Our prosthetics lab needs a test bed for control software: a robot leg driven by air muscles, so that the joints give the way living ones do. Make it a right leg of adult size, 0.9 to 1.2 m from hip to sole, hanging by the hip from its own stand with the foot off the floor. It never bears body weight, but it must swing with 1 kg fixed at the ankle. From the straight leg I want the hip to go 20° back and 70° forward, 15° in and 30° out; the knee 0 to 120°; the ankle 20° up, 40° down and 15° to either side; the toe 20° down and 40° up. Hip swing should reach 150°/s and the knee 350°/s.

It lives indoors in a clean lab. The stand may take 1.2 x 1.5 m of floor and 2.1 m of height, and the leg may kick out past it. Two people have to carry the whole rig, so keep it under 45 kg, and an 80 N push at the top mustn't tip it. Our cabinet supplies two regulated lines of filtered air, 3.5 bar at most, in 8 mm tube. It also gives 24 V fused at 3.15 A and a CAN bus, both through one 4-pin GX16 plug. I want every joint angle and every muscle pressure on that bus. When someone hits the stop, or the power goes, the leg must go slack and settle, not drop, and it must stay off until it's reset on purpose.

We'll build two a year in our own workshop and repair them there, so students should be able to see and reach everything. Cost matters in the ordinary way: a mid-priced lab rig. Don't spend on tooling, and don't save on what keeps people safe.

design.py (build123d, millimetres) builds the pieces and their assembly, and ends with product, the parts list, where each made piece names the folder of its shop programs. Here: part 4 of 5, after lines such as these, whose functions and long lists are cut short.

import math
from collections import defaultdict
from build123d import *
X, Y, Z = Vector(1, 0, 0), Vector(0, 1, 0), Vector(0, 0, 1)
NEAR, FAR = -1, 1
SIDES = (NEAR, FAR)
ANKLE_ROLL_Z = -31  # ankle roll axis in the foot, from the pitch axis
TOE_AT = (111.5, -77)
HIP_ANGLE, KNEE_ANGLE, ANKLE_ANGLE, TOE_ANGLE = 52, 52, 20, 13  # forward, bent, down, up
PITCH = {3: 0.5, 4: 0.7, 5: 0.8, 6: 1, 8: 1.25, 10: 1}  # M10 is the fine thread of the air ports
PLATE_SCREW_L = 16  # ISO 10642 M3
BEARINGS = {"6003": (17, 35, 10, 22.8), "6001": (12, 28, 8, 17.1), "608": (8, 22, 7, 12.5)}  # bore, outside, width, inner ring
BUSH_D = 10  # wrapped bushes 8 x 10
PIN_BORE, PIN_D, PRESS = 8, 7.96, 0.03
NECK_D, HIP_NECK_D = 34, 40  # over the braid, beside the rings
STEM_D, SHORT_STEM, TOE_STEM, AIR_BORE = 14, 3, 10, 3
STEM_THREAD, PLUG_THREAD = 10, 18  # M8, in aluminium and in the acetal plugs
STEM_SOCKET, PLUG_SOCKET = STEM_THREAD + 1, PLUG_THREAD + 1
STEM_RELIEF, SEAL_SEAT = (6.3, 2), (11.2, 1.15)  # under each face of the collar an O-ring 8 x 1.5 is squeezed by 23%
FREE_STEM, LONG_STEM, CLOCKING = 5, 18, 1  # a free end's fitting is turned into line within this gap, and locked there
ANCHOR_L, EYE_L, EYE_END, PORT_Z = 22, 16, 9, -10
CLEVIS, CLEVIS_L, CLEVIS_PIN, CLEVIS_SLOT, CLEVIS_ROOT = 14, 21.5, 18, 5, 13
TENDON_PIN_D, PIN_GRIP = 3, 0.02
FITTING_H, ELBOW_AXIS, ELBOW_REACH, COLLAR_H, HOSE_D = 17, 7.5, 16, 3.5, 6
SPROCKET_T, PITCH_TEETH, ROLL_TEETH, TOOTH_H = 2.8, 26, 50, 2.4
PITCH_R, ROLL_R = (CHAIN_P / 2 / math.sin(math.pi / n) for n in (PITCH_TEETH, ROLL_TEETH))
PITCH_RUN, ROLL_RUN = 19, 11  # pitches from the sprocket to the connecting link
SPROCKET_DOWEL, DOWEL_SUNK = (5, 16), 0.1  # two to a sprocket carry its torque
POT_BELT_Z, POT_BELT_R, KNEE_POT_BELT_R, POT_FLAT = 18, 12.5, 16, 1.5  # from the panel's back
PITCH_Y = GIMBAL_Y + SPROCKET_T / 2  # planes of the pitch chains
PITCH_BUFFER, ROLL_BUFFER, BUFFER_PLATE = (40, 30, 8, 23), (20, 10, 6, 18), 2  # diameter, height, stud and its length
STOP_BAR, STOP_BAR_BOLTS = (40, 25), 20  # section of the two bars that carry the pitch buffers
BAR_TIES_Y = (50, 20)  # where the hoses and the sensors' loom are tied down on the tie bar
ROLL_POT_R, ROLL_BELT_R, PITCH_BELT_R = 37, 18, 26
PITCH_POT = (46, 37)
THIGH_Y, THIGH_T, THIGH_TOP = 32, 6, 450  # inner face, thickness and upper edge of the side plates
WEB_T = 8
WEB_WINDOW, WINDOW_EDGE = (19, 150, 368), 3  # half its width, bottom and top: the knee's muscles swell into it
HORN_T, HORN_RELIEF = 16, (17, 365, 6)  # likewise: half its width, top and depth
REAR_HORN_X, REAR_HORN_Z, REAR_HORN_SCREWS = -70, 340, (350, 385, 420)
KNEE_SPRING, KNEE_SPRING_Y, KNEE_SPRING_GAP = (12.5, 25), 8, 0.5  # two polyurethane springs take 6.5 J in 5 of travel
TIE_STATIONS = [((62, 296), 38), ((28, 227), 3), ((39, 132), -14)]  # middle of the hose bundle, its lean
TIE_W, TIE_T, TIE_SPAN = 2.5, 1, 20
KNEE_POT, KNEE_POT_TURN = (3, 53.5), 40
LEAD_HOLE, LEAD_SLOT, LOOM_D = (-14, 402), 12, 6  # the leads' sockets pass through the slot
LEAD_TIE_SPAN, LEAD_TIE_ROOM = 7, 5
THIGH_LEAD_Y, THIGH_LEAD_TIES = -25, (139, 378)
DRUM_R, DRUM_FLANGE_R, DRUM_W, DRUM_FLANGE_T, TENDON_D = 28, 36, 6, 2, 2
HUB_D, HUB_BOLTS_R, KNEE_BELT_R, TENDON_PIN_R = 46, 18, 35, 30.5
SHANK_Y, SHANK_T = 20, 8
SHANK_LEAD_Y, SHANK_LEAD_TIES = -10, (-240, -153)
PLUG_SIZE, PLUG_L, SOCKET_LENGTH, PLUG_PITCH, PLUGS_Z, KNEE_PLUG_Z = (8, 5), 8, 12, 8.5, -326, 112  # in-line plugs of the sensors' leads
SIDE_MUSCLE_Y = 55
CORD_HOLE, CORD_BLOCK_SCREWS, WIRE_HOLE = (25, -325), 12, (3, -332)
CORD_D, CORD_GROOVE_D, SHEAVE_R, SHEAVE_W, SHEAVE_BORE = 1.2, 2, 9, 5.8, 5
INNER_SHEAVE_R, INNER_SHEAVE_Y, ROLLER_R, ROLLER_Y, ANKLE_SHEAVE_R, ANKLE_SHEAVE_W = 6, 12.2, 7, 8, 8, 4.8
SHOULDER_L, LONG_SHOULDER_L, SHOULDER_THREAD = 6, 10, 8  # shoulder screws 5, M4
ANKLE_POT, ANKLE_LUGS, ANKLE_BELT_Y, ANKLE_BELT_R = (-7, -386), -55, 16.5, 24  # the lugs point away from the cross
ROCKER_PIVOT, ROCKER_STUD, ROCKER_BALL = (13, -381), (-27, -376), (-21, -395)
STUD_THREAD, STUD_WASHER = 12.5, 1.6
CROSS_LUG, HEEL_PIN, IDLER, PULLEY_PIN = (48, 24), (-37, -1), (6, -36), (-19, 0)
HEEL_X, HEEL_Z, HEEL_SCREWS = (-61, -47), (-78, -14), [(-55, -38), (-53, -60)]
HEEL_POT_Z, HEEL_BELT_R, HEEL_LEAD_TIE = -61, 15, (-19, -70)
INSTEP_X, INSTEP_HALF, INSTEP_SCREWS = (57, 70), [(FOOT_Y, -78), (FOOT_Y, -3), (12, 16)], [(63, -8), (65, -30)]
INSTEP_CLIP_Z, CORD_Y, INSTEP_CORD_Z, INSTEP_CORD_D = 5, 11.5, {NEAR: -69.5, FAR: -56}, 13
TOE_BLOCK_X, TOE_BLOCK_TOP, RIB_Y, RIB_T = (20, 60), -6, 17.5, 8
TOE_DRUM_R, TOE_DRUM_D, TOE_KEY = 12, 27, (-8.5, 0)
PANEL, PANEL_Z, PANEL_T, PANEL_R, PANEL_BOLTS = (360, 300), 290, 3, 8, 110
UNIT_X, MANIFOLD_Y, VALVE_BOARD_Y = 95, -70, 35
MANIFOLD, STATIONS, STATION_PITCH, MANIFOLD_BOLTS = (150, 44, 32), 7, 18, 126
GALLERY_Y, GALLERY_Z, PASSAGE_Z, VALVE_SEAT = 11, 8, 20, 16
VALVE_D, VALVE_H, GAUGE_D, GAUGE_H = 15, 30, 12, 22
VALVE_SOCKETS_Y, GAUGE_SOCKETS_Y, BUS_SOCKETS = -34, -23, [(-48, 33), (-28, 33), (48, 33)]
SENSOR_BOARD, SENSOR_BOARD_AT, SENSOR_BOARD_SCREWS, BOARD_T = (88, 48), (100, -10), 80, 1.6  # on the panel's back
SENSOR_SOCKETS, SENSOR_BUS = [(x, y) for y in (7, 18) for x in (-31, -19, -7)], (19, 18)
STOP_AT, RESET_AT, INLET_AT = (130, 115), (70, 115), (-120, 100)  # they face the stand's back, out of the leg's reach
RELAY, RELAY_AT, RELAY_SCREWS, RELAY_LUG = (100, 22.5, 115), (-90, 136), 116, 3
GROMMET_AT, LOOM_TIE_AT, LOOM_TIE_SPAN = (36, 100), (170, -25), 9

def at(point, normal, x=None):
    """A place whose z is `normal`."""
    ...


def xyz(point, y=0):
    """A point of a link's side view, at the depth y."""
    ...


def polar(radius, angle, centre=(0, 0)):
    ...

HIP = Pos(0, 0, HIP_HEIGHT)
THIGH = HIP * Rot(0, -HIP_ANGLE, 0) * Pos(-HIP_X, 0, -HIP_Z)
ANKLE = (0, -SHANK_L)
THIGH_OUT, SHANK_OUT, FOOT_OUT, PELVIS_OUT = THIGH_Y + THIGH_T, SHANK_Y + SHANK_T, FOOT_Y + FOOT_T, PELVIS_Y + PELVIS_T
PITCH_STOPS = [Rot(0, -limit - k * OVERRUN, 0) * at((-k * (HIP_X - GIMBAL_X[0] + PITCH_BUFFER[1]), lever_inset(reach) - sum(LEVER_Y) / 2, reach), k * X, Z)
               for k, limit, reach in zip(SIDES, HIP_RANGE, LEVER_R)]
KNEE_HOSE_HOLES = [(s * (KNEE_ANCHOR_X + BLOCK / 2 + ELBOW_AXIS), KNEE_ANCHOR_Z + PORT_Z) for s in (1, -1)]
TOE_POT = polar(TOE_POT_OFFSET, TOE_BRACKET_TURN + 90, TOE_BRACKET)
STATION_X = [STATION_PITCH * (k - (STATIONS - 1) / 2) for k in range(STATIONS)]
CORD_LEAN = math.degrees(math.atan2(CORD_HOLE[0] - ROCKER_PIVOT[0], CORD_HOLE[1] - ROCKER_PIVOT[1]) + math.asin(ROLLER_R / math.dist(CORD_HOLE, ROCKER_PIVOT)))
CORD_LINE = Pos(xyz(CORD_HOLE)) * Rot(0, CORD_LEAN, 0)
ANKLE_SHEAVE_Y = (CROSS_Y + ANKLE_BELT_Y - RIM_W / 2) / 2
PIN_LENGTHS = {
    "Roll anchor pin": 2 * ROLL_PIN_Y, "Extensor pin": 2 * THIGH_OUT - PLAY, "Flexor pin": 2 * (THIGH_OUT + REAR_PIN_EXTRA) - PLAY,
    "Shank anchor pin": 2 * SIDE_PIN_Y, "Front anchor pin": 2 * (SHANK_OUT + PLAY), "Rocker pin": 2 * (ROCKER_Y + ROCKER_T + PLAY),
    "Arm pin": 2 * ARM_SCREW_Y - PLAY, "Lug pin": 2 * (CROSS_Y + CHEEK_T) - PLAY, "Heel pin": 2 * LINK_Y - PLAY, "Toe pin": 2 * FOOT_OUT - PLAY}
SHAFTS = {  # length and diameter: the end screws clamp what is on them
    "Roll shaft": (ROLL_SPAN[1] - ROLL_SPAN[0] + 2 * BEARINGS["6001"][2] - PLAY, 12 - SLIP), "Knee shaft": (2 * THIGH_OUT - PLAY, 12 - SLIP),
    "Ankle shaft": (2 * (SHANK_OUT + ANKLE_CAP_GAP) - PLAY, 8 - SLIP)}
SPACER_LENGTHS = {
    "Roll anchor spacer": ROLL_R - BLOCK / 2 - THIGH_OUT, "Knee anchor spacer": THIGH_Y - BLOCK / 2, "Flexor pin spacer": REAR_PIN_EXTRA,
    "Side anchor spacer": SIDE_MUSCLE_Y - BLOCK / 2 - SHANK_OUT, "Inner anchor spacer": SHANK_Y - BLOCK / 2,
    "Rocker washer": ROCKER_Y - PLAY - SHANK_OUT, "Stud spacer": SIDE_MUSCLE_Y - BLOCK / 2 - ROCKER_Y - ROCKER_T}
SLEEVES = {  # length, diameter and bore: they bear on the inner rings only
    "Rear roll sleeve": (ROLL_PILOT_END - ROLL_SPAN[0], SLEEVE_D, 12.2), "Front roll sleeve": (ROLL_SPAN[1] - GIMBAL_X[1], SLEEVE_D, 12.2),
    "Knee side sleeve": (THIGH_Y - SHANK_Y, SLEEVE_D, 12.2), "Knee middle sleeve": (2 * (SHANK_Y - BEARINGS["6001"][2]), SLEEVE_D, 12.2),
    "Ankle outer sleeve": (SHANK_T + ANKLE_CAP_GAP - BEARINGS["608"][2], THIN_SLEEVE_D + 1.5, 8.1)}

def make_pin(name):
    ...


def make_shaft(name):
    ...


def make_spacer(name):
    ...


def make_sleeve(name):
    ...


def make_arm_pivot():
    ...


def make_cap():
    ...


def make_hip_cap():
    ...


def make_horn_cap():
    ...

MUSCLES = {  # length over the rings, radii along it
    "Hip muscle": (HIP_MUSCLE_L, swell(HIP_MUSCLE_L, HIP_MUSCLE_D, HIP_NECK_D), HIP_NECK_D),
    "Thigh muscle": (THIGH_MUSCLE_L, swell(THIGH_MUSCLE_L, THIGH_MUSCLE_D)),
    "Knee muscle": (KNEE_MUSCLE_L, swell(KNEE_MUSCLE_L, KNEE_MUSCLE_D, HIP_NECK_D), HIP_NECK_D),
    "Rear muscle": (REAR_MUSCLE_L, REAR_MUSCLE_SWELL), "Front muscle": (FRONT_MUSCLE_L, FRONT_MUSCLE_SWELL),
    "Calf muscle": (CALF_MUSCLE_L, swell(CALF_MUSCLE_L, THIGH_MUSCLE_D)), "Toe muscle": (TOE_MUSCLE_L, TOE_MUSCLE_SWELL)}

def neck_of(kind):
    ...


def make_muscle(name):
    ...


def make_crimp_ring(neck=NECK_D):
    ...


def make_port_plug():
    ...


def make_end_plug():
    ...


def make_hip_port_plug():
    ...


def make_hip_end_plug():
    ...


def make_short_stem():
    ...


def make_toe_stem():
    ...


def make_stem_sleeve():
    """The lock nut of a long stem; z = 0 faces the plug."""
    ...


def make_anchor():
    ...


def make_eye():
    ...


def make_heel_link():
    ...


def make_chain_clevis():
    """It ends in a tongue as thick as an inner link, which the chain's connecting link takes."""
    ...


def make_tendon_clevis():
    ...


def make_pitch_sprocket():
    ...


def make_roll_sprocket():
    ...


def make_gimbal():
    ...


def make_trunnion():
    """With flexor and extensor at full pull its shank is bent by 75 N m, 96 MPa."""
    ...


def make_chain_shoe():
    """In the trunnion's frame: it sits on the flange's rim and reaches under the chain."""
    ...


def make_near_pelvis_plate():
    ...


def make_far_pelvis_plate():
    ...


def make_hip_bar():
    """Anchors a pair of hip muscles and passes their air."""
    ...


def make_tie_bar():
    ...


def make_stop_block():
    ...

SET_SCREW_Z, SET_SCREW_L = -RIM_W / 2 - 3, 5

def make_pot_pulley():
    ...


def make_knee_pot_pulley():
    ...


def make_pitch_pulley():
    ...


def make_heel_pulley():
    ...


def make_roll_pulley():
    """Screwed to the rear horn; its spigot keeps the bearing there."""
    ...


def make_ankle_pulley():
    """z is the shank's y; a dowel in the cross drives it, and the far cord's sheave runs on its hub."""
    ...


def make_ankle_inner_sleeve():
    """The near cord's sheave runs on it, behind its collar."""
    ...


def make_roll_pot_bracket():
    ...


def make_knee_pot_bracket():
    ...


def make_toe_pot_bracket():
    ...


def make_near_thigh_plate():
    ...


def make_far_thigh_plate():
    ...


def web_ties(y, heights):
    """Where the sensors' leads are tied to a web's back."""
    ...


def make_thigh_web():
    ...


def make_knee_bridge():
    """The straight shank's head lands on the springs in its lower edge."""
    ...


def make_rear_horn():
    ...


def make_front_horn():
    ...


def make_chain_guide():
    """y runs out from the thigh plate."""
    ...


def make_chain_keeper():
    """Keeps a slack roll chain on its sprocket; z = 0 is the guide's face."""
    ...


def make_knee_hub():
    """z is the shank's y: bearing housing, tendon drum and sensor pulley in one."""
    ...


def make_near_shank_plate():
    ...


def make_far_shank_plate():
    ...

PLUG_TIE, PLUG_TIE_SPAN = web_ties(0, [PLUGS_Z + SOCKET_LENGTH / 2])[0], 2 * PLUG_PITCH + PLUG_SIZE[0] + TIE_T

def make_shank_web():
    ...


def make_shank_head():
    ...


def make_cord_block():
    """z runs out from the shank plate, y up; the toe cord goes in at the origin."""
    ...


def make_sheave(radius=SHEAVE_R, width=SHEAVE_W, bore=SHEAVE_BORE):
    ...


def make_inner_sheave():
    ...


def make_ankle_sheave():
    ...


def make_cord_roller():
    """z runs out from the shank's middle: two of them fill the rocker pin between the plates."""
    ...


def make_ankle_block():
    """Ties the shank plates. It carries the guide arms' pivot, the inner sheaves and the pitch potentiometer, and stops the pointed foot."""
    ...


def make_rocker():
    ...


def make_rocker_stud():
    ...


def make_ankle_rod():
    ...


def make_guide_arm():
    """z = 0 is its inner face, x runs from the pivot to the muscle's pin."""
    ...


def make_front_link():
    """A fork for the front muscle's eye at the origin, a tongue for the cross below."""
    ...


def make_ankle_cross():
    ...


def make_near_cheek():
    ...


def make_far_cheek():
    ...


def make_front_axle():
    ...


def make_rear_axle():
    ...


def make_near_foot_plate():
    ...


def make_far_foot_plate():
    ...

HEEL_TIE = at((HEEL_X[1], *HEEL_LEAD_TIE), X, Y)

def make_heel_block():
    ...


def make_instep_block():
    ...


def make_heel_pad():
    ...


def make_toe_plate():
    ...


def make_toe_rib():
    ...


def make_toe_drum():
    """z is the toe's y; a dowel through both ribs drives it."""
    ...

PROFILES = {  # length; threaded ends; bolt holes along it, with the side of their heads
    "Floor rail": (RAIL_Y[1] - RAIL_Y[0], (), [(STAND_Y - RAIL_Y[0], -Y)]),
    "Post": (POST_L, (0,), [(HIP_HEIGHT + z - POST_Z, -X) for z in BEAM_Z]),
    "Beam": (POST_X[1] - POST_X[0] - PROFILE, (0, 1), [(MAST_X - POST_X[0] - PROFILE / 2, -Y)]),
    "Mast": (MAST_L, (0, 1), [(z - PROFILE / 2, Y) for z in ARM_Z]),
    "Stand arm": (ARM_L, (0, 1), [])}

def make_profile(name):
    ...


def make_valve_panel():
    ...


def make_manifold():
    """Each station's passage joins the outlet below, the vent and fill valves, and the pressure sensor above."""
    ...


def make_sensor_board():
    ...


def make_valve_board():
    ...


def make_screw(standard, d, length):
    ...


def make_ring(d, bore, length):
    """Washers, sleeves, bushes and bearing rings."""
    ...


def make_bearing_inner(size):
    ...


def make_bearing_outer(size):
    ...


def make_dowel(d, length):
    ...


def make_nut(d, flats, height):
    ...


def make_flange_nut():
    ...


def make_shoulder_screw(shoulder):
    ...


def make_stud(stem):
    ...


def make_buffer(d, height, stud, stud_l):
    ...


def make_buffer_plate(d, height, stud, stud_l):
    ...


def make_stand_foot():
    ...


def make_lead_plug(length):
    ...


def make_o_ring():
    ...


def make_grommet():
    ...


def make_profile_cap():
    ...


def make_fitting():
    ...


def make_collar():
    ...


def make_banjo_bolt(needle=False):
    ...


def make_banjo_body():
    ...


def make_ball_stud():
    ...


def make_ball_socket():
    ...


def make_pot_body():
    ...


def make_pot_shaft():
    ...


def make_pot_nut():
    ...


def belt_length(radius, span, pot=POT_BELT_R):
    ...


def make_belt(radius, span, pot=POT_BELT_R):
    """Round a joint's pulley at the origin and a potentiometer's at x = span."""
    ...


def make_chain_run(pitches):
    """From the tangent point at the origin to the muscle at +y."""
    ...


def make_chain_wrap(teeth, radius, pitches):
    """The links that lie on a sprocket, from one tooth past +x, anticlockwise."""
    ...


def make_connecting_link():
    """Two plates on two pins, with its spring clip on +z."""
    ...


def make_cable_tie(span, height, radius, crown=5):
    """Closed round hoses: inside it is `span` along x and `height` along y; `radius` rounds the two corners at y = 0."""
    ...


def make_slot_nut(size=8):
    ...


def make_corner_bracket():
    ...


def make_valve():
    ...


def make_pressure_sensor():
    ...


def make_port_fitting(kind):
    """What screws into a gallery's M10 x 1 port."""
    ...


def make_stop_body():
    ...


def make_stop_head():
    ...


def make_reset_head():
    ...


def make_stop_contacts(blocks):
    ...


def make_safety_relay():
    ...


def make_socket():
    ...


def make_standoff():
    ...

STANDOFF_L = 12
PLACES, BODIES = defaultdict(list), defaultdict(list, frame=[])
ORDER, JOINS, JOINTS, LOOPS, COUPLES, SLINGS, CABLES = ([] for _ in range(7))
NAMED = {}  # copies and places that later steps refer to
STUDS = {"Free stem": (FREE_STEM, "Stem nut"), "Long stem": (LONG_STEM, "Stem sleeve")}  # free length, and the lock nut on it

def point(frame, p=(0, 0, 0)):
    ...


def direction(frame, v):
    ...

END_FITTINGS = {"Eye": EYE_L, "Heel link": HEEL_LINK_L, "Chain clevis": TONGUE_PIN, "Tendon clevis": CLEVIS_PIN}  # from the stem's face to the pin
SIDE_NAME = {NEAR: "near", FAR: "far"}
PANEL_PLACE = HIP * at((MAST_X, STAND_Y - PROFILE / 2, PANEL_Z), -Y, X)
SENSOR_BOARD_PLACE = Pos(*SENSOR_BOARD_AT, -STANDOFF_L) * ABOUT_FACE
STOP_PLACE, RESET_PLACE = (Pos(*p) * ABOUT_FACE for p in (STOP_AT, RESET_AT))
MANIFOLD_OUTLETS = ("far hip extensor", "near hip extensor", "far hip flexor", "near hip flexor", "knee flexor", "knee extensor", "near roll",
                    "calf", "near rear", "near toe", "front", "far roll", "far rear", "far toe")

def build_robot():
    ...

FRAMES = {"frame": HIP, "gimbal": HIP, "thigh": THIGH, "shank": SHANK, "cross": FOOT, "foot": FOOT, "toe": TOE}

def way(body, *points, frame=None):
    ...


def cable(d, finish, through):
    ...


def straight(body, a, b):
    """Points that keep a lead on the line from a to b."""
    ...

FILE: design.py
def into(body, mouth, lead=6):
    """The last stretch of a hose, straight into its fitting."""
    return [[body, point(mouth, (0, 0, z)), direction(mouth, -Z)] for z in (lead, -10)]


def out_of(mouth, lead=14):
    return [["frame", point(mouth, (0, 0, z)), direction(mouth, Z)] for z in (-10, lead)]


def strand(stations, wide, deep):
    """One hose of a bundle, `wide` and `deep` off the bundle's middle."""
    return [[body, point(place, (wide, deep, 0))] for body, place in stations]


def bundle(path):
    """Stations along a path of (body, point): z along it, x forward."""
    spots = [Vector(point(FRAMES[body], p)) for body, p in path]
    stations = []
    for k, (body, _) in enumerate(path):
        along = (spots[min(k + 1, len(path) - 1)] - spots[max(k - 1, 0)]).normalized()
        forward = Vector(direction(FRAMES[body], X))
        stations.append((body, at(spots[k], along, forward - along * forward.dot(along))))
    return stations


HOSE_GAP = HOSE_D + 0.1
HOSE_Y = THIGH_OUT + 6.5
# Across the hip the bundle is fast only to the tie bar and to the thigh plates. From the bar it arches, untied, over the near pelvis plate:
#   this service loop takes up the hip's pitch and roll
BAR_TOP = PITCH_STOPS[0] * at((STOP_BAR[0] / 2, 0, -STOP_BAR[1] / 2), -Y, -Z)
BAR_SEATS = [Pos(0, y - BAR_TOP.position.Y, 0) * BAR_TOP for y in BAR_TIES_Y]
FEED_HOSES = [(70, 270, 150), (102, 200, 150), (110, 135, 137), (109, 85, 119)]
SERVICE_LOOP = [(109, -5, 116), (116, -40, 132), (126, -78, 164), (134, -116, 200), (136, -164, 226), (128, -214, 222), (116, -246, 182)]
# Below the loop the tied bundle stands off the pelvis plate and the chains, and swings with the thigh; it is drawn rigid with it
HIP_HOSES = [(138, -224, 476), (94, -208, 460), (75, -195, 446), (63, -175, 430), (58, -139, 413)]
LANDING = [(58, -92, 398), (69, -58, 380)]
THIGH_HOSES = [(82, 354), (78, 326), TIE_STATIONS[0][0], (41, 263), TIE_STATIONS[1][0], (29, 180), TIE_STATIONS[2][0], (42, 90), (32, 53)]
CROSSOVER = [(76, -94, 397), (80, -42, 394), (90, -20, 380), (96, 2, 352), (91, 28, 324), (76, 44, 307)]
KNEE_HOSES = {"calf": [(-24, -54, 25), (-37, -64, -16), (-54, -66, -56), (-62, -52, -81)],
              "near rear": [(-17, -58, 25), (-26, -70, -22)], "near toe": [(-8, -56, 26), (0, -68, -5)],
              "front": [(2, -52, 27), (36, -48, -22), (68, -35, -58)], "far rear": [(-17, 54, 25), (-26, 70, -22)], "far toe": [(-8, 54, 26), (0, 68, -5)]}


def hip_bundle():
    """The stations from the valve panel to where the bundle parts on the thigh; the loom lies under the hoses."""
    on_bar = [("frame", HIP * place * Pos(0, 2 * HOSE_GAP, 0)) for place in BAR_SEATS]
    return bundle([("frame", p) for p in FEED_HOSES]) + on_bar + bundle([("frame", p) for p in SERVICE_LOOP] + [("thigh", p) for p in HIP_HOSES])


def lay_hoses(rig):
    hip = hip_bundle()
    near = bundle([("thigh", p) for p in HIP_HOSES[-1:] + LANDING] + [("thigh", xyz(p, -HOSE_Y)) for p in THIGH_HOSES])[1:]
    far = bundle([("thigh", p) for p in CROSSOVER] + [("thigh", xyz(p, HOSE_Y - 3)) for p in THIGH_HOSES[2:]])

    def hose(name, *stretches):
        cable(HOSE_D, "black plastic", out_of(NAMED[name + " outlet"]) + [p for stretch in stretches for p in stretch] + into(*NAMED[name + " air"]))

    # The left manifold has the high pressure, the right one the low.
    for k, name in enumerate(MANIFOLD_OUTLETS[:4]):
        x, top = NAMED[name + " outlet"].position.X, (HIP.inverse() * NAMED[name + " air"][1]).position
        hose(name, way("frame", (x, 325, 215), (x, 295, 300), (x, 270, 540), (x + 10, 210, 660 + 10 * k), (top.X - 15, top.Y + 30, 675 + 10 * k)))
    for name, x in (("knee flexor", -55), ("knee extensor", -45)):  # with their slack in a bow behind the far pelvis plate
        hole, outlet = KNEE_HOSE_HOLES[name == "knee flexor"], NAMED[name + " outlet"].position.X
        hose(name, way("frame", (outlet, 315, 165), (outlet - 45, 285, 90), (x - 35, 205, 45), (x, 155, 10)), way("gimbal", (x + 50, 135, -60)),
             way("thigh", xyz(hole, 75), xyz(hole, THIGH_OUT + 4)))
    for name, (column, row), (wide, deep) in (("near roll", (-1.5, -0.5), (-1, -0.43)), ("calf", (-1.5, 0.5), (-0.5, 0.44)), ("near rear", (-0.5, -0.5), (0, -0.43)),
                                              ("near toe", (-0.5, 0.5), (0.5, 0.44)), ("front", (0.5, -0.5), (1, -0.43))):
        down = near[:-2] if name == "near roll" else near
        start = way("frame", (-105, 330, 182), (-40, 312, 165), (25, 300, 152)) if name == "near roll" else []
        tail = way("thigh", (36, -50, 100)) if name == "near roll" else way("shank", *KNEE_HOSES[name])
        hose(name, start, strand(hip, column * HOSE_GAP, row * HOSE_GAP), strand(down, wide * HOSE_GAP, deep * HOSE_GAP), tail)
    for name, (column, row), wide in (("far roll", (0.5, 0.5), -1), ("far rear", (1.5, -0.5), 0), ("far toe", (1.5, 0.5), 1)):
        down = far[:-2] if name == "far roll" else far
        tail = way("thigh", (36, 48, 100)) if name == "far roll" else way("shank", *KNEE_HOSES[name])
        hose(name, strand(hip, column * HOSE_GAP, row * HOSE_GAP), strand(down, wide * HOSE_GAP, 0), tail)

    for place in BAR_SEATS:
        JOINS.append([rig.wind("Bar tie", place * Pos(0, -STOP_BAR[0], 0), how="tied"), NAMED["tie bar"], "tie"])
    for piece, (body, place), rows in (("Pelvis tie", hip[-4], 2), ("Hip tie", hip[-2], 1)):  # both ride on the bundle; the first holds the sensors' loom too
        rig.wind(piece, HIP.inverse() * place * Pos(0, -rows * HOSE_GAP - 0.2, 0), body, "tied")
    for body, place in (near[2], near[-1]):
        rig.wind("Bundle tie", HIP.inverse() * place * Pos(0, -HOSE_D + 0.2, 0), body, "tied")
    rig.wind("Flat tie", HIP.inverse() * far[2][1] * Pos(0, -HOSE_GAP / 2, 0), "thigh", "tied")
    for s in SIDES:
        for middle, lean in TIE_STATIONS:
            across = xyz(polar(1, -lean))
            place = at(xyz(middle, s * THIGH_Y), across.cross(s * Y), across)
            JOINS.append([rig.wind("Plate tie", HIP.inverse() * THIGH * place, "thigh", "tied"), NAMED["thigh plate", s], "tie"])


def arc(centre, radius, start, end, y, steps=4):
    return [xyz(polar(radius, start + (end - start) * k / steps, centre), y) for k in range(steps + 1)]


def lay_tendons():
    """Braided polyethylene cord with a spliced eye at each end: 2 mm breaks at 4 kN, 1.2 mm at 1.8 kN."""
    for name, y, tangent, end in (("knee extensor", 1.5, 0, -42), ("knee flexor", 4.5, 180, 312)):
        wound = arc((0, 0), DRUM_R, tangent + KNEE_ANGLE, end, y, 6)
        cable(TENDON_D, "grey plastic", [[name + " end", point(NAMED[name + " pin"])]] + way("shank", *wound))
    for s, name in SIDE_NAME.items():
        x, z = CORD_HOLE
        down = [(x, s * (SIDE_MUSCLE_Y - SHEAVE_R + u), z + SHEAVE_R - v) for u, v in (polar(SHEAVE_R, a) for a in (0, 30, 60, 90))]
        inside = [(CORD_LINE * Pos(0, s * (INNER_SHEAVE_Y - v), u - INNER_SHEAVE_R)).position for u, v in (polar(INNER_SHEAVE_R, a) for a in (0, 30, 60, 90))]
        behind = arc(ROCKER_PIVOT, ROLLER_R, 180 - CORD_LEAN, 182, s * ROLLER_Y, 1)
        drum = arc((0, 0), TOE_DRUM_R, *((80, 8) if s == FAR else (-110, -8)), s * CORD_Y, 5)
        idler = arc(IDLER, SHEAVE_R, 155, 262 if s == FAR else 240, s * CORD_Y, 5)
        cable(CORD_D, "orange plastic", [[f"{name} toe end", point(NAMED[f"{name} toe pin"])]]
              + way("shank", *down, (x, s * SHANK_OUT, z), (x, s * SHANK_Y, z), *inside, *behind, xyz(polar(ANKLE_SHEAVE_R, 2, ANKLE), s * ANKLE_SHEAVE_Y))
              + way("cross", xyz(polar(ANKLE_SHEAVE_R, -20), s * ANKLE_SHEAVE_Y), *idler)
              + way("foot", (sum(INSTEP_X) / 2, s * CORD_Y, INSTEP_CORD_Z[s])) + way("toe", *drum))


LEAD_D, LEAD_GAP = 2, 2.2

def lay_leads(rig):
    sensor_board = PANEL_PLACE * SENSOR_BOARD_PLACE * Pos(0, 0, BOARD_T)
    boards = [PANEL_PLACE * Pos(s * UNIT_X, VALVE_BOARD_Y, PANEL_T + STANDOFF_L + BOARD_T) for s in SIDES]
    inside, outside = REAR_HORN_X + HORN_T / 2, REAR_HORN_X - HORN_T / 2
    shank_ties, thigh_ties = web_ties(SHANK_LEAD_Y, SHANK_LEAD_TIES), web_ties(THIGH_LEAD_Y, THIGH_LEAD_TIES)

    def lug(joint, body, clear=(0, -21, -3.5)):
        return way(body, (0, -17, -3.5), clear, frame=NAMED[joint + " pot place"])

    def plug_on(board_place, p):
        return way("frame", (*p, 22), (*p, 7), frame=board_place)

    def panel(*points):
        return way("frame", *points, frame=PANEL_PLACE)

    def tied(body, place, k, reach=4):
        """The k-th lead on its way through a tie, in two layers."""
        across, above = (k % 2 - 0.5) * LEAD_GAP, (k // 2 + 0.5) * LEAD_GAP
        along = math.copysign(reach, direction(place, Y)[2])
        return way(body, *[(across, v, above) for v in (-along, along)], frame=FRAMES[body] * place)

    def coupling(body, y, z):
        """The way into a plug, and the way on from its socket."""
        x = -(WEB_T + PLUG_SIZE[1]) / 2
        return way(body, (x, y, z - PLUG_L - 5), (x, y, z - PLUG_L)), way(body, (x, y, z + SOCKET_LENGTH), (x, y, z + SOCKET_LENGTH + 4))

    def over_the_ankle(k):
        y = -17.5 + k * LEAD_GAP
        return way("shank", (-24, y, -380), (-22, y, -358), (-13, (k - 1) * PLUG_PITCH - 3, -347))

    def over_the_knee(k):
        """The waves at the knee are the leads' slack."""
        y = -SHANK_Y + (k + 0.5) * LEAD_GAP
        return ([p for place in shank_ties for p in tied("shank", place, k)]
                + way("shank", (-9, y, -122), (-22, y, -104), (-30, y, -86), (-22, y, -68), (-12, y, -50), (-31, y, -25))
                + way("thigh", (-37, y, 15), (-26, y - 2, 40), (-38, y - 4, 60), (-26, y - 9, 88), (-13, y - 9, 124)))

    def up_the_thigh(k):
        """In the corner of web and plate, clear of the swelling flexor."""
        x, y = -WEB_T / 2 - (k // 2 + 0.5) * LEAD_GAP, -THIGH_Y + (k % 2 + 0.5) * LEAD_GAP
        u, v = polar(1.4, 90 * k, LEAD_HOLE)
        return (tied("thigh", thigh_ties[0], k) + straight("thigh", (x, y, WEB_WINDOW[1] + 10), (x, y, WEB_WINDOW[2] - 10)) + tied("thigh", thigh_ties[1], k)
                + way("thigh", (x - 8, y + 3, 392), (-30, y + 4, v - 7), (-48, u - 4, v - 1), (inside + 4, u, v)))

    tie_x, tie_y = LOOM_TIE_AT
    loom_end = (tie_x - 12, tie_y, -LOOM_D / 2 - 1)
    cable(LOOM_D, "black rubber", way("thigh", *[(x, *LEAD_HOLE) for x in (inside + 5, inside, outside, outside - 8)], (-102, -10, 409), (-114, 0, 431))
          + way("gimbal", (-58, 0, -168), (-118, 0, -169)) + way("frame", (-215, -50, -130), (-170, -141, -95), (-70, -180, -70))
          + way("thigh", (23, -189, 460), (40, -189, 458), (62, -192, 458))
          + strand(hip_bundle()[-4::-1], 0, -1.5 * HOSE_GAP) + way("frame", (105, 340, 165), (135, 400, 225))
          + panel((tie_x + 22, tie_y, -LOOM_D / 2 - 1), (tie_x, tie_y, -LOOM_D / 2), loom_end))
    for x in (inside + TIE_W, outside - TIE_W):
        rig.wind("Loom tie", HIP.inverse() * THIGH * at((x, *LEAD_HOLE), X, Y) * Pos(0, -LOOM_D / 2, 0), "thigh", "tied")
    JOINS.append([rig.wind("Panel tie", HIP.inverse() * PANEL_PLACE * at((tie_x, tie_y, PANEL_T), -X, Y), how="tied"), NAMED["panel"], "tie"])
    tails = (  # from each sensor's lugs, with the slack for the ankle
        lug("toe", "foot") + way("foot", (72, -19, -81), (54, -19, -81), (5, -20, -76), (-34, -20, -77)) + tied("foot", HEEL_TIE, 0, 2)
        + way("foot", (-36, -20, -54), (-20, -20, -42)) + way("cross", (-28, -17.5, -10)) + way("shank", (-16, -17.5, -404)),
        lug("ankle roll", "foot", (4, -17, -10)) + way("foot", (-44, -13, -77.5)) + tied("foot", HEEL_TIE, 1, 2)
        + way("foot", (-36, -17.5, -54), (-20, -17.5, -42)) + way("cross", (-28, -15.3, -10)) + way("shank", (-16, -15.3, -404)),
        lug("ankle pitch", "shank", (2, -17, -9)) + way("shank", (-12, -13.1, -397)))
    for k, tail in enumerate(tails):
        to_plug, from_socket = coupling("shank", (k - 1) * PLUG_PITCH, PLUGS_Z)
        cable(LEAD_D, "grey plastic", tail + over_the_ankle(k) + to_plug)
        cable(LEAD_D, "grey plastic", from_socket + over_the_knee(k) + up_the_thigh((0, 2, 3)[k]))
    to_plug, from_socket = coupling("thigh", THIGH_LEAD_Y, KNEE_PLUG_Z)
    cable(LEAD_D, "grey plastic", lug("knee", "thigh") + way("thigh", (-9, -26, 85)) + to_plug)
    cable(LEAD_D, "grey plastic", from_socket + up_the_thigh(1))
    for piece, body, holder, thick, places in (
            ("Heel tie", "foot", "heel block", HEEL_X[1] - HEEL_X[0], [HEEL_TIE]), ("Plug tie", "shank", "shank web", WEB_T, [PLUG_TIE]),
            ("Lead tie", "shank", "shank web", WEB_T, shank_ties), ("Lead tie", "thigh", "thigh web", WEB_T, thigh_ties)):
        for place in places:
            JOINS.append([rig.wind(piece, HIP.inverse() * FRAMES[body] * place * at((0, 0, -thick), Y, -X), body, "tied"), NAMED[holder], "tie"])
    for p in (0, 3, 4, 5):
        cable(LEAD_D, "grey plastic", panel(loom_end, (tie_x - 21, tie_y + p - 3, -22)) + plug_on(sensor_board, SENSOR_SOCKETS[p]))
    for joint, body, path, p in (
            ("hip roll", "gimbal", way("gimbal", (-40, 16, 550), (-36, 50, 562), frame=THIGH) + way("frame", (-75, 70, 25), (-66, 112, 42), (-55, 160, 60)), 1),
            ("hip pitch", "frame", way("frame", (42, 142, 8), (25, 200, 45)), 2)):
        cable(LEAD_D, "grey plastic", lug(joint, body) + path + way("frame", (5 * p, 330, 85), (20 + 3 * p, 418, 112))
              + panel((105 + 3 * p, -145, -14), (105 + 3 * p, -55, -32)) + plug_on(sensor_board, SENSOR_SOCKETS[p]))

    # The bus runs from the socket through both valve boards to the sensor board; the valves' rail comes through the safety relay.
    inlet = [(*INLET_AT, PANEL_T + z) for z in (12, 24)]

    def terminal(end, row, k):
        """Into one of the relay's screw terminals: its supply and contacts are at the left end, its buttons' at the right."""
        return [(RELAY_AT[0] + end * (RELAY[0] / 2 + u), RELAY_AT[1] + 5 * k, PANEL_T + RELAY[2] - 20 * row) for u in (12, 0)]

    cable(4, "black rubber", panel(*inlet, (-134, 84, 50)) + plug_on(boards[0], BUS_SOCKETS[0]))
    cable(4, "black rubber", plug_on(boards[0], BUS_SOCKETS[1])[::-1] + panel((-40, 80, 55)) + plug_on(boards[1], BUS_SOCKETS[0]))
    cable(4, "black rubber", plug_on(sensor_board, SENSOR_BUS)[::-1] + panel((55, 70, -40), *[(*GROMMET_AT, z) for z in (-18, -4, PANEL_T + 4, PANEL_T + 20)], (52, 84, 50))
          + plug_on(boards[1], BUS_SOCKETS[1]))
    for colour, row, k in (("red", 2, -1), ("black", 2, 1), ("red", 1, -1)):
        cable(2, colour + " plastic", panel(*inlet, (-152 - k * 3, 112, 70 - 8 * row), *terminal(-1, row, k)))
    for row, place, blocks in ((1, STOP_PLACE, (-5, 5)), (2, RESET_PLACE, (0,))):
        for u in blocks:
            for k in SIDES:
                cable(2, "blue plastic", way("frame", (u, k * 19, -36), (u, k * 25, -44), frame=PANEL_PLACE * place)
                      + panel((place.position.X - 25, 128 + 8 * k, 100 - 18 * row + u / 2), *terminal(1, row, k * (1 + u / 10))))
    for s, board_place in zip(SIDES, boards):
        (x, y), near_board = BUS_SOCKETS[2], s * UNIT_X + BUS_SOCKETS[2][0] - 25
        cable(2, "red plastic", panel(*terminal(-1, 1, 1 + s / 2)[::-1], (-150, 112 + 2 * s, 100), (near_board, 84, 72)) + plug_on(board_place, (x - 1, y)))
        cable(2, "black plastic", panel(*inlet, (-100, 92 + 2 * s, 58), (near_board, 84, 64)) + plug_on(board_place, (x + 1, y)))
        for x in STATION_X:
            for k in SIDES:
                cable(2, "grey plastic", panel((s * UNIT_X + x, MANIFOLD_Y + k * GALLERY_Y, PANEL_T + MANIFOLD[2] + VALVE_H + 3),
                                               (s * UNIT_X + x + 2 * k, MANIFOLD_Y + k * GALLERY_Y + 10, 82 - 2 * k))
                      + plug_on(board_place, (x + 2 * k, VALVE_SOCKETS_Y)))
            top = MANIFOLD_Y + MANIFOLD[1] / 2 + GAUGE_H
            cable(2, "grey plastic", panel((s * UNIT_X + x, top, PANEL_T + PASSAGE_Z), (s * UNIT_X + x + 7, top + 16, 32)) + plug_on(board_place, (x, GAUGE_SOCKETS_Y)))


BELTS = {  # radius of the joint's pulley, and its distance from the potentiometer
    "Pitch belt": (PITCH_BELT_R, math.hypot(*PITCH_POT)), "Roll belt": (ROLL_BELT_R, ROLL_POT_R),
    "Knee belt": (KNEE_BELT_R, math.hypot(*KNEE_POT), KNEE_POT_BELT_R), "Ankle belt": (ANKLE_BELT_R, math.dist(ANKLE, ANKLE_POT)),
    "Heel belt": (HEEL_BELT_R, ANKLE_ROLL_Z - HEEL_POT_Z), "Toe belt": (POT_BELT_R, math.dist(TOE_AT, TOE_POT))}
SCREWS = {
    "Plate screw": ("ISO10642", 3, PLATE_SCREW_L), "Cheek screw": ("ISO10642", 3, 12), "Black screw": ("ISO4762", 3, PLATE_SCREW_L),
    "Rib screw": ("ISO7380", 3, PLATE_SCREW_L), "Short screw": ("ISO7380", 3, 12), "Panel screw": ("ISO7380", 3, 8), "Board screw": ("ISO7380", 3, 6),
    "Set screw": ("ISO4026", 3, SET_SCREW_L), "Cap screw": ("ISO7380", 4, 12), "Pin screw": ("ISO7380", 4, 8), "Horn cap screw": ("ISO7380", 4, 20),
    "Sprocket screw": ("ISO4762", 4, 12), "Trunnion screw": ("ISO4762", 5, 30), "Pelvis screw": ("ISO4762", 5, 25), "Pelvis bolt": ("ISO4762", 8, 30),
    "Profile bolt": ("ISO4762", 8, 45), "Bracket screw": ("ISO7380", 8, 16), "Keeper screw": ("ISO7380", 3, 25),
    "Pulley screw": ("ISO4762", 3, 20), "Cord screw": ("ISO7380", 3, 8), "Shoe screw": ("ISO7380", 4, 30), "Foot screw": ("ISO4762", 6, 16)}
DOWELS = {"Pulley dowel": (3, 16), "Drum dowel": (3, 50)}
HARD_PINS = {"Sprocket dowel": SPROCKET_DOWEL, "Tendon pin": (TENDON_PIN_D, CLEVIS), "Tendon dowel": (TENDON_PIN_D, 10)}


def copies(name, piece):
    return [place * piece for place in PLACES[name]]


if __name__ == "__main__":
    build_robot()
    assembly = Compound(children=[
        *copies("Floor rail", make_profile("Floor rail")),  # Floor rail
        *copies("Slot nut", make_slot_nut()),  # Slot nut
        *copies("Post", make_profile("Post")),  # Post
        *copies("Profile bolt", make_screw(*SCREWS["Profile bolt"])),  # Profile bolt
        *copies("Corner bracket", make_corner_bracket()),  # Corner bracket
        *copies("Bracket screw", make_screw(*SCREWS["Bracket screw"])),  # Bracket screw
        *copies("Profile cap", make_profile_cap()),  # Profile cap
        *copies("Foot nut", make_slot_nut(6)),  # Foot nut
        *copies("Stand foot", make_stand_foot()),  # Stand foot
        *copies("Foot screw", make_screw(*SCREWS["Foot screw"])),  # Foot screw
        *copies("Beam", make_profile("Beam")),  # Beam
        *copies("Mast", make_profile("Mast")),  # Mast
        *copies("Valve panel", make_valve_panel()),  # Valve panel
        *copies("Grommet", make_grommet()),  # Grommet
        *copies("Standoff", make_standoff()),  # Standoff
        *copies("Panel screw", make_screw(*SCREWS["Panel screw"])),  # Panel screw
        *copies("Sensor board", make_sensor_board()),  # Sensor board
        *copies("Board screw", make_screw(*SCREWS["Board screw"])),  # Board screw
        *copies("Manifold", make_manifold()),  # Manifold
        *copies("Valve", make_valve()),  # Valve
        *copies("Vent valve", make_valve()),  # Vent valve
        *copies("Pressure sensor", make_pressure_sensor()),  # Pressure sensor
        *copies("Fitting", make_fitting()),  # Fitting
        *copies("Fitting collar", make_collar()),  # Fitting collar
        *copies("Throttle bolt", make_banjo_bolt(needle=True)),  # Throttle bolt
        *copies("Throttle body", make_banjo_body()),  # Throttle body
        *copies("Throttle collar", make_collar()),  # Throttle collar
        *copies("Inlet fitting", make_port_fitting("inlet")),  # Inlet fitting
        *copies("Silencer", make_port_fitting("silencer")),  # Silencer
        *copies("Gallery plug", make_port_fitting("plug")),  # Gallery plug
        *copies("Sprocket screw", make_screw(*SCREWS["Sprocket screw"])),  # Sprocket screw
        *copies("Valve board", make_valve_board()),  # Valve board
        *copies("Stop button body", make_stop_body()),  # Stop button body
        *copies("Stop button head", make_stop_head()),  # Stop button head
        *copies("Stop button nut", make_ring(29, 22, 6)),  # Stop button nut
        *copies("Stop button contacts", make_stop_contacts(2)),  # Stop button contacts
        *copies("Reset button body", make_stop_body()),  # Reset button body
        *copies("Reset button head", make_reset_head()),  # Reset button head
        *copies("Reset button nut", make_ring(29, 22, 6)),  # Reset button nut
        *copies("Reset button contacts", make_stop_contacts(1)),  # Reset button contacts
        *copies("Safety relay", make_safety_relay()),  # Safety relay
        *copies("Relay nut", make_nut(4, 7, 3.2)),  # Relay nut
        *copies("Supply socket", make_socket()),  # Supply socket
        *copies("Supply socket nut", make_nut(16, 18, 2)),  # Supply socket nut
        *copies("Washer M8", make_ring(16, 8.4, 1.6)),  # Washer M8
        *copies("Stand arm", make_profile("Stand arm")),  # Stand arm
        *copies("Far pelvis plate", make_far_pelvis_plate()),  # Far pelvis plate
        *copies("Bearing 6003 outer", make_bearing_outer("6003")),  # Bearing 6003 outer
        *copies("Bearing 6003 inner", make_bearing_inner("6003")),  # Bearing 6003 inner
        *copies("Bearing 6001 outer", make_bearing_outer("6001")),  # Bearing 6001 outer
        *copies("Bearing 6001 inner", make_bearing_inner("6001")),  # Bearing 6001 inner
        *copies("Potentiometer", make_pot_body()),  # Potentiometer
        *copies("Potentiometer shaft", make_pot_shaft()),  # Potentiometer shaft
        *copies("Potentiometer nut", make_pot_nut()),  # Potentiometer nut
        *copies("Pot pulley", make_pot_pulley()),  # Pot pulley
        *copies("Set screw", make_screw(*SCREWS["Set screw"])),  # Set screw
        *copies("Pelvis bolt", make_screw(*SCREWS["Pelvis bolt"])),  # Pelvis bolt
        *copies("Far thigh plate", make_far_thigh_plate()),  # Far thigh plate
        *copies("Chain guide", make_chain_guide()),  # Chain guide
        *copies("Black screw", make_screw(*SCREWS["Black screw"])),  # Black screw
        *copies("Chain keeper", make_chain_keeper()),  # Chain keeper
        *copies("Keeper screw", make_screw(*SCREWS["Keeper screw"])),  # Keeper screw
        *copies("Thigh web", make_thigh_web()),  # Thigh web
        *copies("Knee bridge", make_knee_bridge()),  # Knee bridge
        *copies("Knee buffer", make_dowel(*KNEE_SPRING)),  # Knee buffer
        *copies("Rear horn", make_rear_horn()),  # Rear horn
        *copies("Roll pulley", make_roll_pulley()),  # Roll pulley
        *copies("Pulley screw", make_screw(*SCREWS["Pulley screw"])),  # Pulley screw
        *copies("Rear roll sleeve", make_sleeve("Rear roll sleeve")),  # Rear roll sleeve
        *copies("Front horn", make_front_horn()),  # Front horn
        *copies("Extensor pin", make_pin("Extensor pin")),  # Extensor pin
        *copies("Knee anchor spacer", make_spacer("Knee anchor spacer")),  # Knee anchor spacer
        *copies("Knee muscle", make_muscle("Knee muscle")),  # Knee muscle
        *copies("Crimp ring", make_crimp_ring()),  # Crimp ring
        *copies("Port plug", make_port_plug()),  # Port plug
        *copies("End plug", make_end_plug()),  # End plug
        *copies("Short stem", make_short_stem()),  # Short stem
        *copies("Toe stem", make_toe_stem()),  # Toe stem
        *copies("Free stem", make_stud(FREE_STEM)),  # Free stem
        *copies("Stem nut", make_nut(8, 13, FREE_STEM - CLOCKING)),  # Stem nut
        *copies("O-ring", make_o_ring()),  # O-ring
        *copies("Anchor", make_anchor()),  # Anchor
        *copies("Long bush", make_ring(BUSH_D, PIN_BORE, 12)),  # Long bush
        *copies("Banjo bolt", make_banjo_bolt()),  # Banjo bolt
        *copies("Banjo body", make_banjo_body()),  # Banjo body
        *copies("Banjo collar", make_collar()),  # Banjo collar
        *copies("Tendon clevis", make_tendon_clevis()),  # Tendon clevis
        *copies("Tendon pin", make_dowel(*HARD_PINS["Tendon pin"])),  # Tendon pin
        *copies("Flexor pin", make_pin("Flexor pin")),  # Flexor pin
        *copies("Near thigh plate", make_near_thigh_plate()),  # Near thigh plate
        *copies("Knee pot bracket", make_knee_pot_bracket()),  # Knee pot bracket
        *copies("Knee pot pulley", make_knee_pot_pulley()),  # Knee pot pulley
        *copies("Plate screw", make_screw(*SCREWS["Plate screw"])),  # Plate screw
        *copies("Flexor pin spacer", make_spacer("Flexor pin spacer")),  # Flexor pin spacer
        *copies("Cap", make_cap()),  # Cap
        *copies("Cap screw", make_screw(*SCREWS["Cap screw"])),  # Cap screw
        *copies("Gimbal", make_gimbal()),  # Gimbal
        *copies("Sprocket dowel", make_dowel(*HARD_PINS["Sprocket dowel"])),  # Sprocket dowel
        *copies("Roll buffer", make_buffer(*ROLL_BUFFER)),  # Roll buffer
        *copies("Roll buffer plate", make_buffer_plate(*ROLL_BUFFER)),  # Roll buffer plate
        *copies("Roll pot bracket", make_roll_pot_bracket()),  # Roll pot bracket
        *copies("Roll sprocket", make_roll_sprocket()),  # Roll sprocket
        *copies("Pitch sprocket", make_pitch_sprocket()),  # Pitch sprocket
        *copies("Trunnion", make_trunnion()),  # Trunnion
        *copies("Trunnion screw", make_screw(*SCREWS["Trunnion screw"])),  # Trunnion screw
        *copies("Pitch pulley", make_pitch_pulley()),  # Pitch pulley
        *copies("Front roll sleeve", make_sleeve("Front roll sleeve")),  # Front roll sleeve
        *copies("Roll shaft", make_shaft("Roll shaft")),  # Roll shaft
        *copies("Horn cap", make_horn_cap()),  # Horn cap
        *copies("Horn cap screw", make_screw(*SCREWS["Horn cap screw"])),  # Horn cap screw
        *copies("Roll belt", make_belt(*BELTS["Roll belt"])),  # Roll belt
        *copies("Far shank plate", make_far_shank_plate()),  # Far shank plate
        *copies("Cord block", make_cord_block()),  # Cord block
        *copies("Short screw", make_screw(*SCREWS["Short screw"])),  # Short screw
        *copies("Cord sheave", make_sheave()),  # Cord sheave
        *copies("Long shoulder screw", make_shoulder_screw(LONG_SHOULDER_L)),  # Long shoulder screw
        *copies("Shank web", make_shank_web()),  # Shank web
        *copies("Shank head", make_shank_head()),  # Shank head
        *copies("Knee hub", make_knee_hub()),  # Knee hub
        *copies("Knee middle sleeve", make_sleeve("Knee middle sleeve")),  # Knee middle sleeve
        *copies("Tendon dowel", make_dowel(*HARD_PINS["Tendon dowel"])),  # Tendon dowel
        *copies("Ankle block", make_ankle_block()),  # Ankle block
        *copies("Inner sheave", make_inner_sheave()),  # Inner sheave
        *copies("Cord roller", make_cord_roller()),  # Cord roller
        *copies("Arm pivot", make_arm_pivot()),  # Arm pivot
        *copies("Guide arm", make_guide_arm()),  # Guide arm
        *copies("Near shank plate", make_near_shank_plate()),  # Near shank plate
        *copies("Knee side sleeve", make_sleeve("Knee side sleeve")),  # Knee side sleeve
        *copies("Ankle cross", make_ankle_cross()),  # Ankle cross
        *copies("Rear axle", make_rear_axle()),  # Rear axle
        *copies("Front axle", make_front_axle()),  # Front axle
        *copies("Near cheek", make_near_cheek()),  # Near cheek
        *copies("Cheek screw", make_screw(*SCREWS["Cheek screw"])),  # Cheek screw
        *copies("Washer M4", make_ring(9, 4.3, 0.8)),  # Washer M4
        *copies("Cord idler", make_sheave()),  # Cord idler
        *copies("Shoulder screw", make_shoulder_screw(SHOULDER_L)),  # Shoulder screw
        *copies("Far cheek", make_far_cheek()),  # Far cheek
        *copies("Ankle pulley", make_ankle_pulley()),  # Ankle pulley
        *copies("Pulley dowel", make_dowel(*DOWELS["Pulley dowel"])),  # Pulley dowel
        *copies("Ankle inner sleeve", make_ankle_inner_sleeve()),  # Ankle inner sleeve
        *copies("Ankle sheave", make_ankle_sheave()),  # Ankle sheave
        *copies("Heel block", make_heel_block()),  # Heel block
        *copies("Bearing 608 outer", make_bearing_outer("608")),  # Bearing 608 outer
        *copies("Bearing 608 inner", make_bearing_inner("608")),  # Bearing 608 inner
        *copies("Heel pulley", make_heel_pulley()),  # Heel pulley
        *copies("Heel belt", make_belt(*BELTS["Heel belt"])),  # Heel belt
        *copies("Instep block", make_instep_block()),  # Instep block
        *copies("Near foot plate", make_near_foot_plate()),  # Near foot plate
        *copies("Toe pot bracket", make_toe_pot_bracket()),  # Toe pot bracket
        *copies("Far foot plate", make_far_foot_plate()),  # Far foot plate
        *copies("Heel pad", make_heel_pad()),  # Heel pad
        *copies("Toe plate", make_toe_plate()),  # Toe plate
        *copies("Toe rib", make_toe_rib()),  # Toe rib
        *copies("Short bush", make_ring(BUSH_D, PIN_BORE, RIB_T)),  # Short bush
        *copies("Rib screw", make_screw(*SCREWS["Rib screw"])),  # Rib screw
        *copies("Toe drum", make_toe_drum()),  # Toe drum
        *copies("Drum dowel", make_dowel(*DOWELS["Drum dowel"])),  # Drum dowel
        *copies("Cord screw", make_screw(*SCREWS["Cord screw"])),  # Cord screw
        *copies("Toe pin", make_pin("Toe pin")),  # Toe pin
        *copies("Pin screw", make_screw(*SCREWS["Pin screw"])),  # Pin screw
        *copies("Toe belt", make_belt(*BELTS["Toe belt"])),  # Toe belt
        *copies("Ankle shaft", make_shaft("Ankle shaft")),  # Ankle shaft
        *copies("Ankle outer sleeve", make_sleeve("Ankle outer sleeve")),  # Ankle outer sleeve
        *copies("Ankle belt", make_belt(*BELTS["Ankle belt"])),  # Ankle belt
        *copies("Front link", make_front_link()),  # Front link
        *copies("Lug pin", make_pin("Lug pin")),  # Lug pin
        *copies("Front muscle", make_muscle("Front muscle")),  # Front muscle
        *copies("Eye", make_eye()),  # Eye
        *copies("Arm pin", make_pin("Arm pin")),  # Arm pin
        *copies("Calf muscle", make_muscle("Calf muscle")),  # Calf muscle
        *copies("Heel link", make_heel_link()),  # Heel link
        *copies("Heel pin", make_pin("Heel pin")),  # Heel pin
        *copies("Inner anchor spacer", make_spacer("Inner anchor spacer")),  # Inner anchor spacer
        *copies("Front anchor pin", make_pin("Front anchor pin")),  # Front anchor pin
        *copies("Shank anchor pin", make_pin("Shank anchor pin")),  # Shank anchor pin
        *copies("Side anchor spacer", make_spacer("Side anchor spacer")),  # Side anchor spacer
        *copies("Rocker pin", make_pin("Rocker pin")),  # Rocker pin
        *copies("Rocker washer", make_spacer("Rocker washer")),  # Rocker washer
        *copies("Rocker", make_rocker()),  # Rocker
        *copies("Rocker stud", make_rocker_stud()),  # Rocker stud
        *copies("Stud spacer", make_spacer("Stud spacer")),  # Stud spacer
        *copies("Ankle rod", make_ankle_rod()),  # Ankle rod
        *copies("Lock nut", make_nut(6, 10, 3)),  # Lock nut
        *copies("Ball socket", make_ball_socket()),  # Ball socket
        *copies("Ball stud", make_ball_stud()),  # Ball stud
        *copies("Washer M6", make_ring(12, 6.4, STUD_WASHER)),  # Washer M6
        *copies("Ball stud nut", make_flange_nut()),  # Ball stud nut
        *copies("Rear muscle", make_muscle("Rear muscle")),  # Rear muscle
        *copies("Long stem", make_stud(LONG_STEM)),  # Long stem
        *copies("Stem sleeve", make_stem_sleeve()),  # Stem sleeve
        *copies("Toe muscle", make_muscle("Toe muscle")),  # Toe muscle
        *copies("Knee shaft", make_shaft("Knee shaft")),  # Knee shaft
        *copies("Knee belt", make_belt(*BELTS["Knee belt"])),  # Knee belt
        *copies("Roll anchor pin", make_pin("Roll anchor pin")),  # Roll anchor pin
        *copies("Roll anchor spacer", make_spacer("Roll anchor spacer")),  # Roll anchor spacer
        *copies("Thigh muscle", make_muscle("Thigh muscle")),  # Thigh muscle
        *copies("Chain clevis", make_chain_clevis()),  # Chain clevis
        *copies("Connecting link", make_connecting_link()),  # Connecting link
        *copies("Roll chain run", make_chain_run(ROLL_RUN)),  # Roll chain run
        *copies("Roll chain wrap", make_chain_wrap(ROLL_TEETH, ROLL_R, ROLL_TEETH // 2)),  # Roll chain wrap
        *copies("Pitch belt", make_belt(*BELTS["Pitch belt"])),  # Pitch belt
        *copies("Hip bar", make_hip_bar()),  # Hip bar
        *copies("Hip muscle", make_muscle("Hip muscle")),  # Hip muscle
        *copies("Hip crimp ring", make_crimp_ring(HIP_NECK_D)),  # Hip crimp ring
        *copies("Hip port plug", make_hip_port_plug()),  # Hip port plug
        *copies("Hip end plug", make_hip_end_plug()),  # Hip end plug
        *copies("Pitch chain run", make_chain_run(PITCH_RUN)),  # Pitch chain run
        *copies("Pitch chain wrap", make_chain_wrap(PITCH_TEETH, PITCH_R, PITCH_TEETH // 2)),  # Pitch chain wrap
        *copies("Chain shoe", make_chain_shoe()),  # Chain shoe
        *copies("Shoe screw", make_screw(*SCREWS["Shoe screw"])),  # Shoe screw
        *copies("Tie bar", make_tie_bar()),  # Tie bar
        *copies("Stop block", make_stop_block()),  # Stop block
        *copies("Pitch buffer", make_buffer(*PITCH_BUFFER)),  # Pitch buffer
        *copies("Pitch buffer plate", make_buffer_plate(*PITCH_BUFFER)),  # Pitch buffer plate
        *copies("Near pelvis plate", make_near_pelvis_plate()),  # Near pelvis plate
        *copies("Pelvis screw", make_screw(*SCREWS["Pelvis screw"])),  # Pelvis screw
        *copies("Hip cap", make_hip_cap()),  # Hip cap
        *copies("Bar tie", make_cable_tie(STOP_BAR[1], STOP_BAR[0] + 3 * HOSE_GAP, 0.3, 3)),  # Bar tie
        *copies("Hip tie", make_cable_tie(4 * HOSE_GAP + 0.4, 2 * HOSE_GAP + 0.4, 3)),  # Hip tie
        *copies("Pelvis tie", make_cable_tie(4 * HOSE_GAP + 0.4, 3 * HOSE_GAP + 0.4, 7)),  # Pelvis tie
        *copies("Bundle tie", make_cable_tie(TIE_SPAN - TIE_T, 2 * HOSE_D - 0.4, 3)),  # Bundle tie
        *copies("Flat tie", make_cable_tie(TIE_SPAN - TIE_T, HOSE_GAP, 2.5)),  # Flat tie
        *copies("Plate tie", make_cable_tie(TIE_SPAN - TIE_T, HOSE_Y - THIGH_Y + HOSE_D - 0.2, 0.3)),  # Plate tie
        *copies("Loom tie", make_cable_tie(LOOM_D, LOOM_D, 2.5)),  # Loom tie
        *copies("Panel tie", make_cable_tie(LOOM_TIE_SPAN - TIE_T, PANEL_T + LOOM_D + 0.2, 0.3)),  # Panel tie
        *copies("Lead plug", make_lead_plug(PLUG_L)),  # Lead plug
        *copies("Lead socket", make_lead_plug(SOCKET_LENGTH)),  # Lead socket
        *copies("Plug tie", make_cable_tie(PLUG_TIE_SPAN - TIE_T, WEB_T + PLUG_SIZE[1], 0.3, 1)),  # Plug tie
        *copies("Lead tie", make_cable_tie(LEAD_TIE_SPAN - TIE_T, WEB_T + LEAD_TIE_ROOM, 0.3)),  # Lead tie
        *copies("Heel tie", make_cable_tie(LEAD_TIE_SPAN - TIE_T, HEEL_X[1] - HEEL_X[0] + LEAD_TIE_ROOM, 0.3)),  # Heel tie
    ])

    ACETAL, ALUMINIUM, HARD_ALUMINIUM, STAINLESS = "acetal (POM)", "aluminium 6061-T6", "aluminium 7075-T6", "stainless steel 303"
    WHITE = "#f4efe8 plastic"

    def made(material, finish, *names):
        return {name: {"folder": name.lower().replace(" ", "_"), "material": material, "finish": finish} for name in names}

    def bought(name, material, finish, grams, *threads):
        return {"bought": name, "material": material, "finish": finish, "grams": grams, **({"threads": list(threads)} if threads else {})}

    def thread(male, d, start, end, pitch=None):
        start, end = ([0, 0, z] if isinstance(z, (int, float)) else list(z) for z in (start, end))
        return {"male": male, "d": d, "pitch": pitch or PITCH[d], "from": start, "to": end}

    pieces = {
        **made(ACETAL, WHITE, "Near thigh plate", "Far thigh plate", "Thigh web", "Knee bridge", "Rear horn", "Front horn", "Chain guide",
               "Near shank plate", "Far shank plate", "Shank web", "Shank head", "Cord block", "Cord sheave", "Guide arm",
               "Near cheek", "Far cheek", "Near foot plate", "Far foot plate", "Heel block", "Instep block", "Heel pad", "Toe plate", "Toe rib",
               "Cap", "Hip cap", "Horn cap", "Stem sleeve", "Inner sheave", "Ankle sheave", "Cord roller", *SPACER_LENGTHS),
        **made(ACETAL, "black plastic", "Port plug", "End plug", "Hip port plug", "Hip end plug", "Toe drum", "Chain shoe"),
        **made(ALUMINIUM, "aluminium", "Gimbal", "Hip bar", "Tie bar", "Stop block", "Anchor", "Eye", "Heel link", "Front link", "Rocker",
               "Chain clevis", "Tendon clevis", "Short stem", "Toe stem", "Ankle block", "Ankle inner sleeve",
               "Ankle cross", "Knee hub", "Pot pulley", "Knee pot pulley", "Pitch pulley", "Roll pulley", "Ankle pulley", "Heel pulley",
               "Roll pot bracket", "Knee pot bracket", "Toe pot bracket", "Manifold", *SLEEVES),
        **made(ALUMINIUM, "#151517 anodised", "Near pelvis plate", "Far pelvis plate"),
        **made(HARD_ALUMINIUM, "#38342f anodised", "Pitch sprocket", "Roll sprocket"),
        **made(STAINLESS, "stainless steel", "Trunnion", "Chain keeper", "Ankle rod", "Front axle", "Rear axle"),
        **made("stainless steel 420", "stainless steel", "Rocker stud", "Arm pivot", *PIN_LENGTHS, *SHAFTS),
        **made("aluminium 6063-T6", "aluminium", *PROFILES),
        **made("aluminium 5052-H32", "aluminium", "Valve panel"),
        **made("FR4", "green plastic", "Sensor board", "Valve board"),
        "Cord idler": {"folder": "cord_sheave", "material": ACETAL, "finish": "black plastic"}}
    # Threads between two made pieces.
    relief = STEM_RELIEF[1]
    for name, collar in (("Short stem", SHORT_STEM), ("Toe stem", TOE_STEM)):
        pieces[name]["threads"] = [thread(True, 8, -relief, -PLUG_THREAD), thread(True, 8, collar + relief, collar + STEM_THREAD)]
    for name in ("Port plug", "End plug", "Hip port plug", "Hip end plug"):
        pieces[name]["threads"] = [thread(False, 8, 0, -PLUG_SOCKET)]
    for name, length in {"Anchor": ANCHOR_L, **END_FITTINGS}.items():
        pieces[name]["threads"] = [thread(False, 8, -length, STEM_SOCKET - length)]
    pieces["Hip bar"]["threads"] = [thread(False, 8, (0, s * PITCH_Y, 0), (0, s * PITCH_Y, STEM_SOCKET)) for s in SIDES]

    # Bladder, braid and rings are bought by the metre and by the piece, and crimped on the plugs here; they are listed as one unit
    MUSCLE = "air muscle actuator {} mm: latex bladder, polyester braid and crimp rings"
    POT = "rotary potentiometer 16 mm, 10k linear, D shaft 20, M7, for a 3 mm panel"
    FITTING, BANJO = "push-in pneumatic fitting M5, 6 mm tube, slim brass body", "push-in banjo elbow M5, 6 mm tube"
    BALL_JOINT, STOP = "angle ball joint DIN 71802 C10, M6", "emergency stop button 22 mm, 40 mm head, twist release, 2 NC, for a 3 mm panel"
    SOCKET = "GX aviation connector, 16 mm panel socket, 4 pins, 125 V, 5 A, for a 3 mm panel"
    RESET, THROTTLE = "push button 22 mm, flush, momentary, 1 NO, for a 3 mm panel", "one-way flow control valve, banjo elbow M5, 6 mm tube, with lock nut"
    BUFFER = "rubber buffer {} x {}, 70 Shore A, on a plate with stud M{} x {}"
    COUPLING = "in-line connector, 3 pins, 2 mm pitch, keyed and latching, plug and socket"
    pieces.update({
        **{name: bought(MUSCLE.format(neck_of(name)), "rubber", "black fabric", round(sizes[0] * neck_of(name) / 200)) for name, sizes in MUSCLES.items()},
        "Crimp ring": bought(MUSCLE.format(NECK_D), "aluminium", "polished aluminium", 6.8),
        "Hip crimp ring": bought(MUSCLE.format(HIP_NECK_D), "aluminium", "polished aluminium", 8),
        **{name: {"bought": f"ROD M8x{PLUG_THREAD + free + STEM_THREAD}"} for name, (free, _) in STUDS.items()},
        "Stem nut": {"bought": "ISO4035 M8"},
        "O-ring": {"bought": "ORING 8x1.5", "material": "rubber NBR"},
        **{name: {"bought": f"{standard} M{d}x{length}", "finish": "stainless steel" if standard == "ISO7380" or name == "Cheek screw" else "blackened steel"}
           for name, (standard, d, length) in SCREWS.items()},
        **{name: {"bought": f"ISO2338 {d}x{length}"} for name, (d, length) in DOWELS.items()},
        **{name: bought(f"hardened dowel pin {d:g} m6 x {length}, steel, ISO 8734", "bearing steel 100Cr6", "steel", round(d * d * length / 162, 1))
           for name, (d, length) in HARD_PINS.items()},
        **{f"Bearing {size} {ring}": {"bought": f"BEARING {size}"} for size in BEARINGS for ring in ("inner", "outer")},
        **{name: bought(f"round belt 3 mm, welded in place to {round(belt_length(*sizes) / 1.04)} long", "polyurethane rubber (TPU)", "#e8501a plastic", 1.6) for name, sizes in BELTS.items()},
        **{name: bought("roller chain 05B-1, cut to length", "steel", "dark steel", grams)
           for name, grams in (("Pitch chain run", 29), ("Roll chain run", 17), ("Pitch chain wrap", 16), ("Roll chain wrap", 33))},
        "Connecting link": bought("connecting link with spring clip for roller chain 05B-1", "steel", "dark steel", 1.9),
        **{name: bought(BUFFER.format(*sizes), "rubber", "black rubber", grams) for name, sizes, grams in (("Pitch buffer", PITCH_BUFFER, 42), ("Roll buffer", ROLL_BUFFER, 3))},
        **{name + " plate": bought(BUFFER.format(*sizes), "mild steel", "zinc steel", grams, thread(True, sizes[2], 0, -sizes[3]))
           for name, sizes, grams in (("Pitch buffer", PITCH_BUFFER, 27), ("Roll buffer", ROLL_BUFFER, 8))},
        "Knee buffer": bought("polyurethane bumper rod {:g} x {:g}, 95 Shore A".format(*KNEE_SPRING), "polyurethane rubber (TPU)", WHITE, 3.6),
        "Lead plug": bought(COUPLING, "pa66", "white plastic", 0.3),
        "Lead socket": bought(COUPLING, "pa66", "white plastic", 0.5),
        **{name: {**bought("cable tie 2.5 x 100, nylon, 80 N", "pa66", "black plastic", 0.3), "flexible": True}
           for name in ("Hip tie", "Pelvis tie", "Bundle tie", "Flat tie", "Plate tie", "Loom tie", "Panel tie", "Plug tie", "Lead tie", "Heel tie")},
        "Bar tie": {**bought("cable tie 2.5 x 200, nylon, 80 N", "pa66", "black plastic", 0.5), "flexible": True},
        **{name: bought(f"wrapped composite bush 8 x 10 x {length}", "mild steel strip with sintered bronze and PTFE lining", "tin-plated steel", grams)
           for name, length, grams in (("Long bush", 12, 2.5), ("Short bush", RIB_T, 1.7))},
        **{f"Washer M{d}": {"bought": f"ISO7089 M{d}"} for d in (4, 6, 8)},
        "Lock nut": {"bought": "ISO4035 M6"},
        "Relay nut": {"bought": "ISO4032 M4"},
        "Ball stud nut": bought("flange nut DIN 6923 M6", "steel", "zinc steel", 3.3, thread(False, 6, 6, 0)),
        "Grommet": {**bought("rubber grommet for a 12 mm hole, 12 x 8, 3 mm panel", "rubber", "black rubber", 1), "flexible": True},
        "Profile cap": bought("end cap 40 x 40 for profile, slot 8, ribbed peg", "pa6", "black plastic", 7),
        "Standoff": bought("hexagon standoff M3 x 12, tapped through, brass", "brass", "brass", 2, thread(False, 3, STANDOFF_L, 0)),
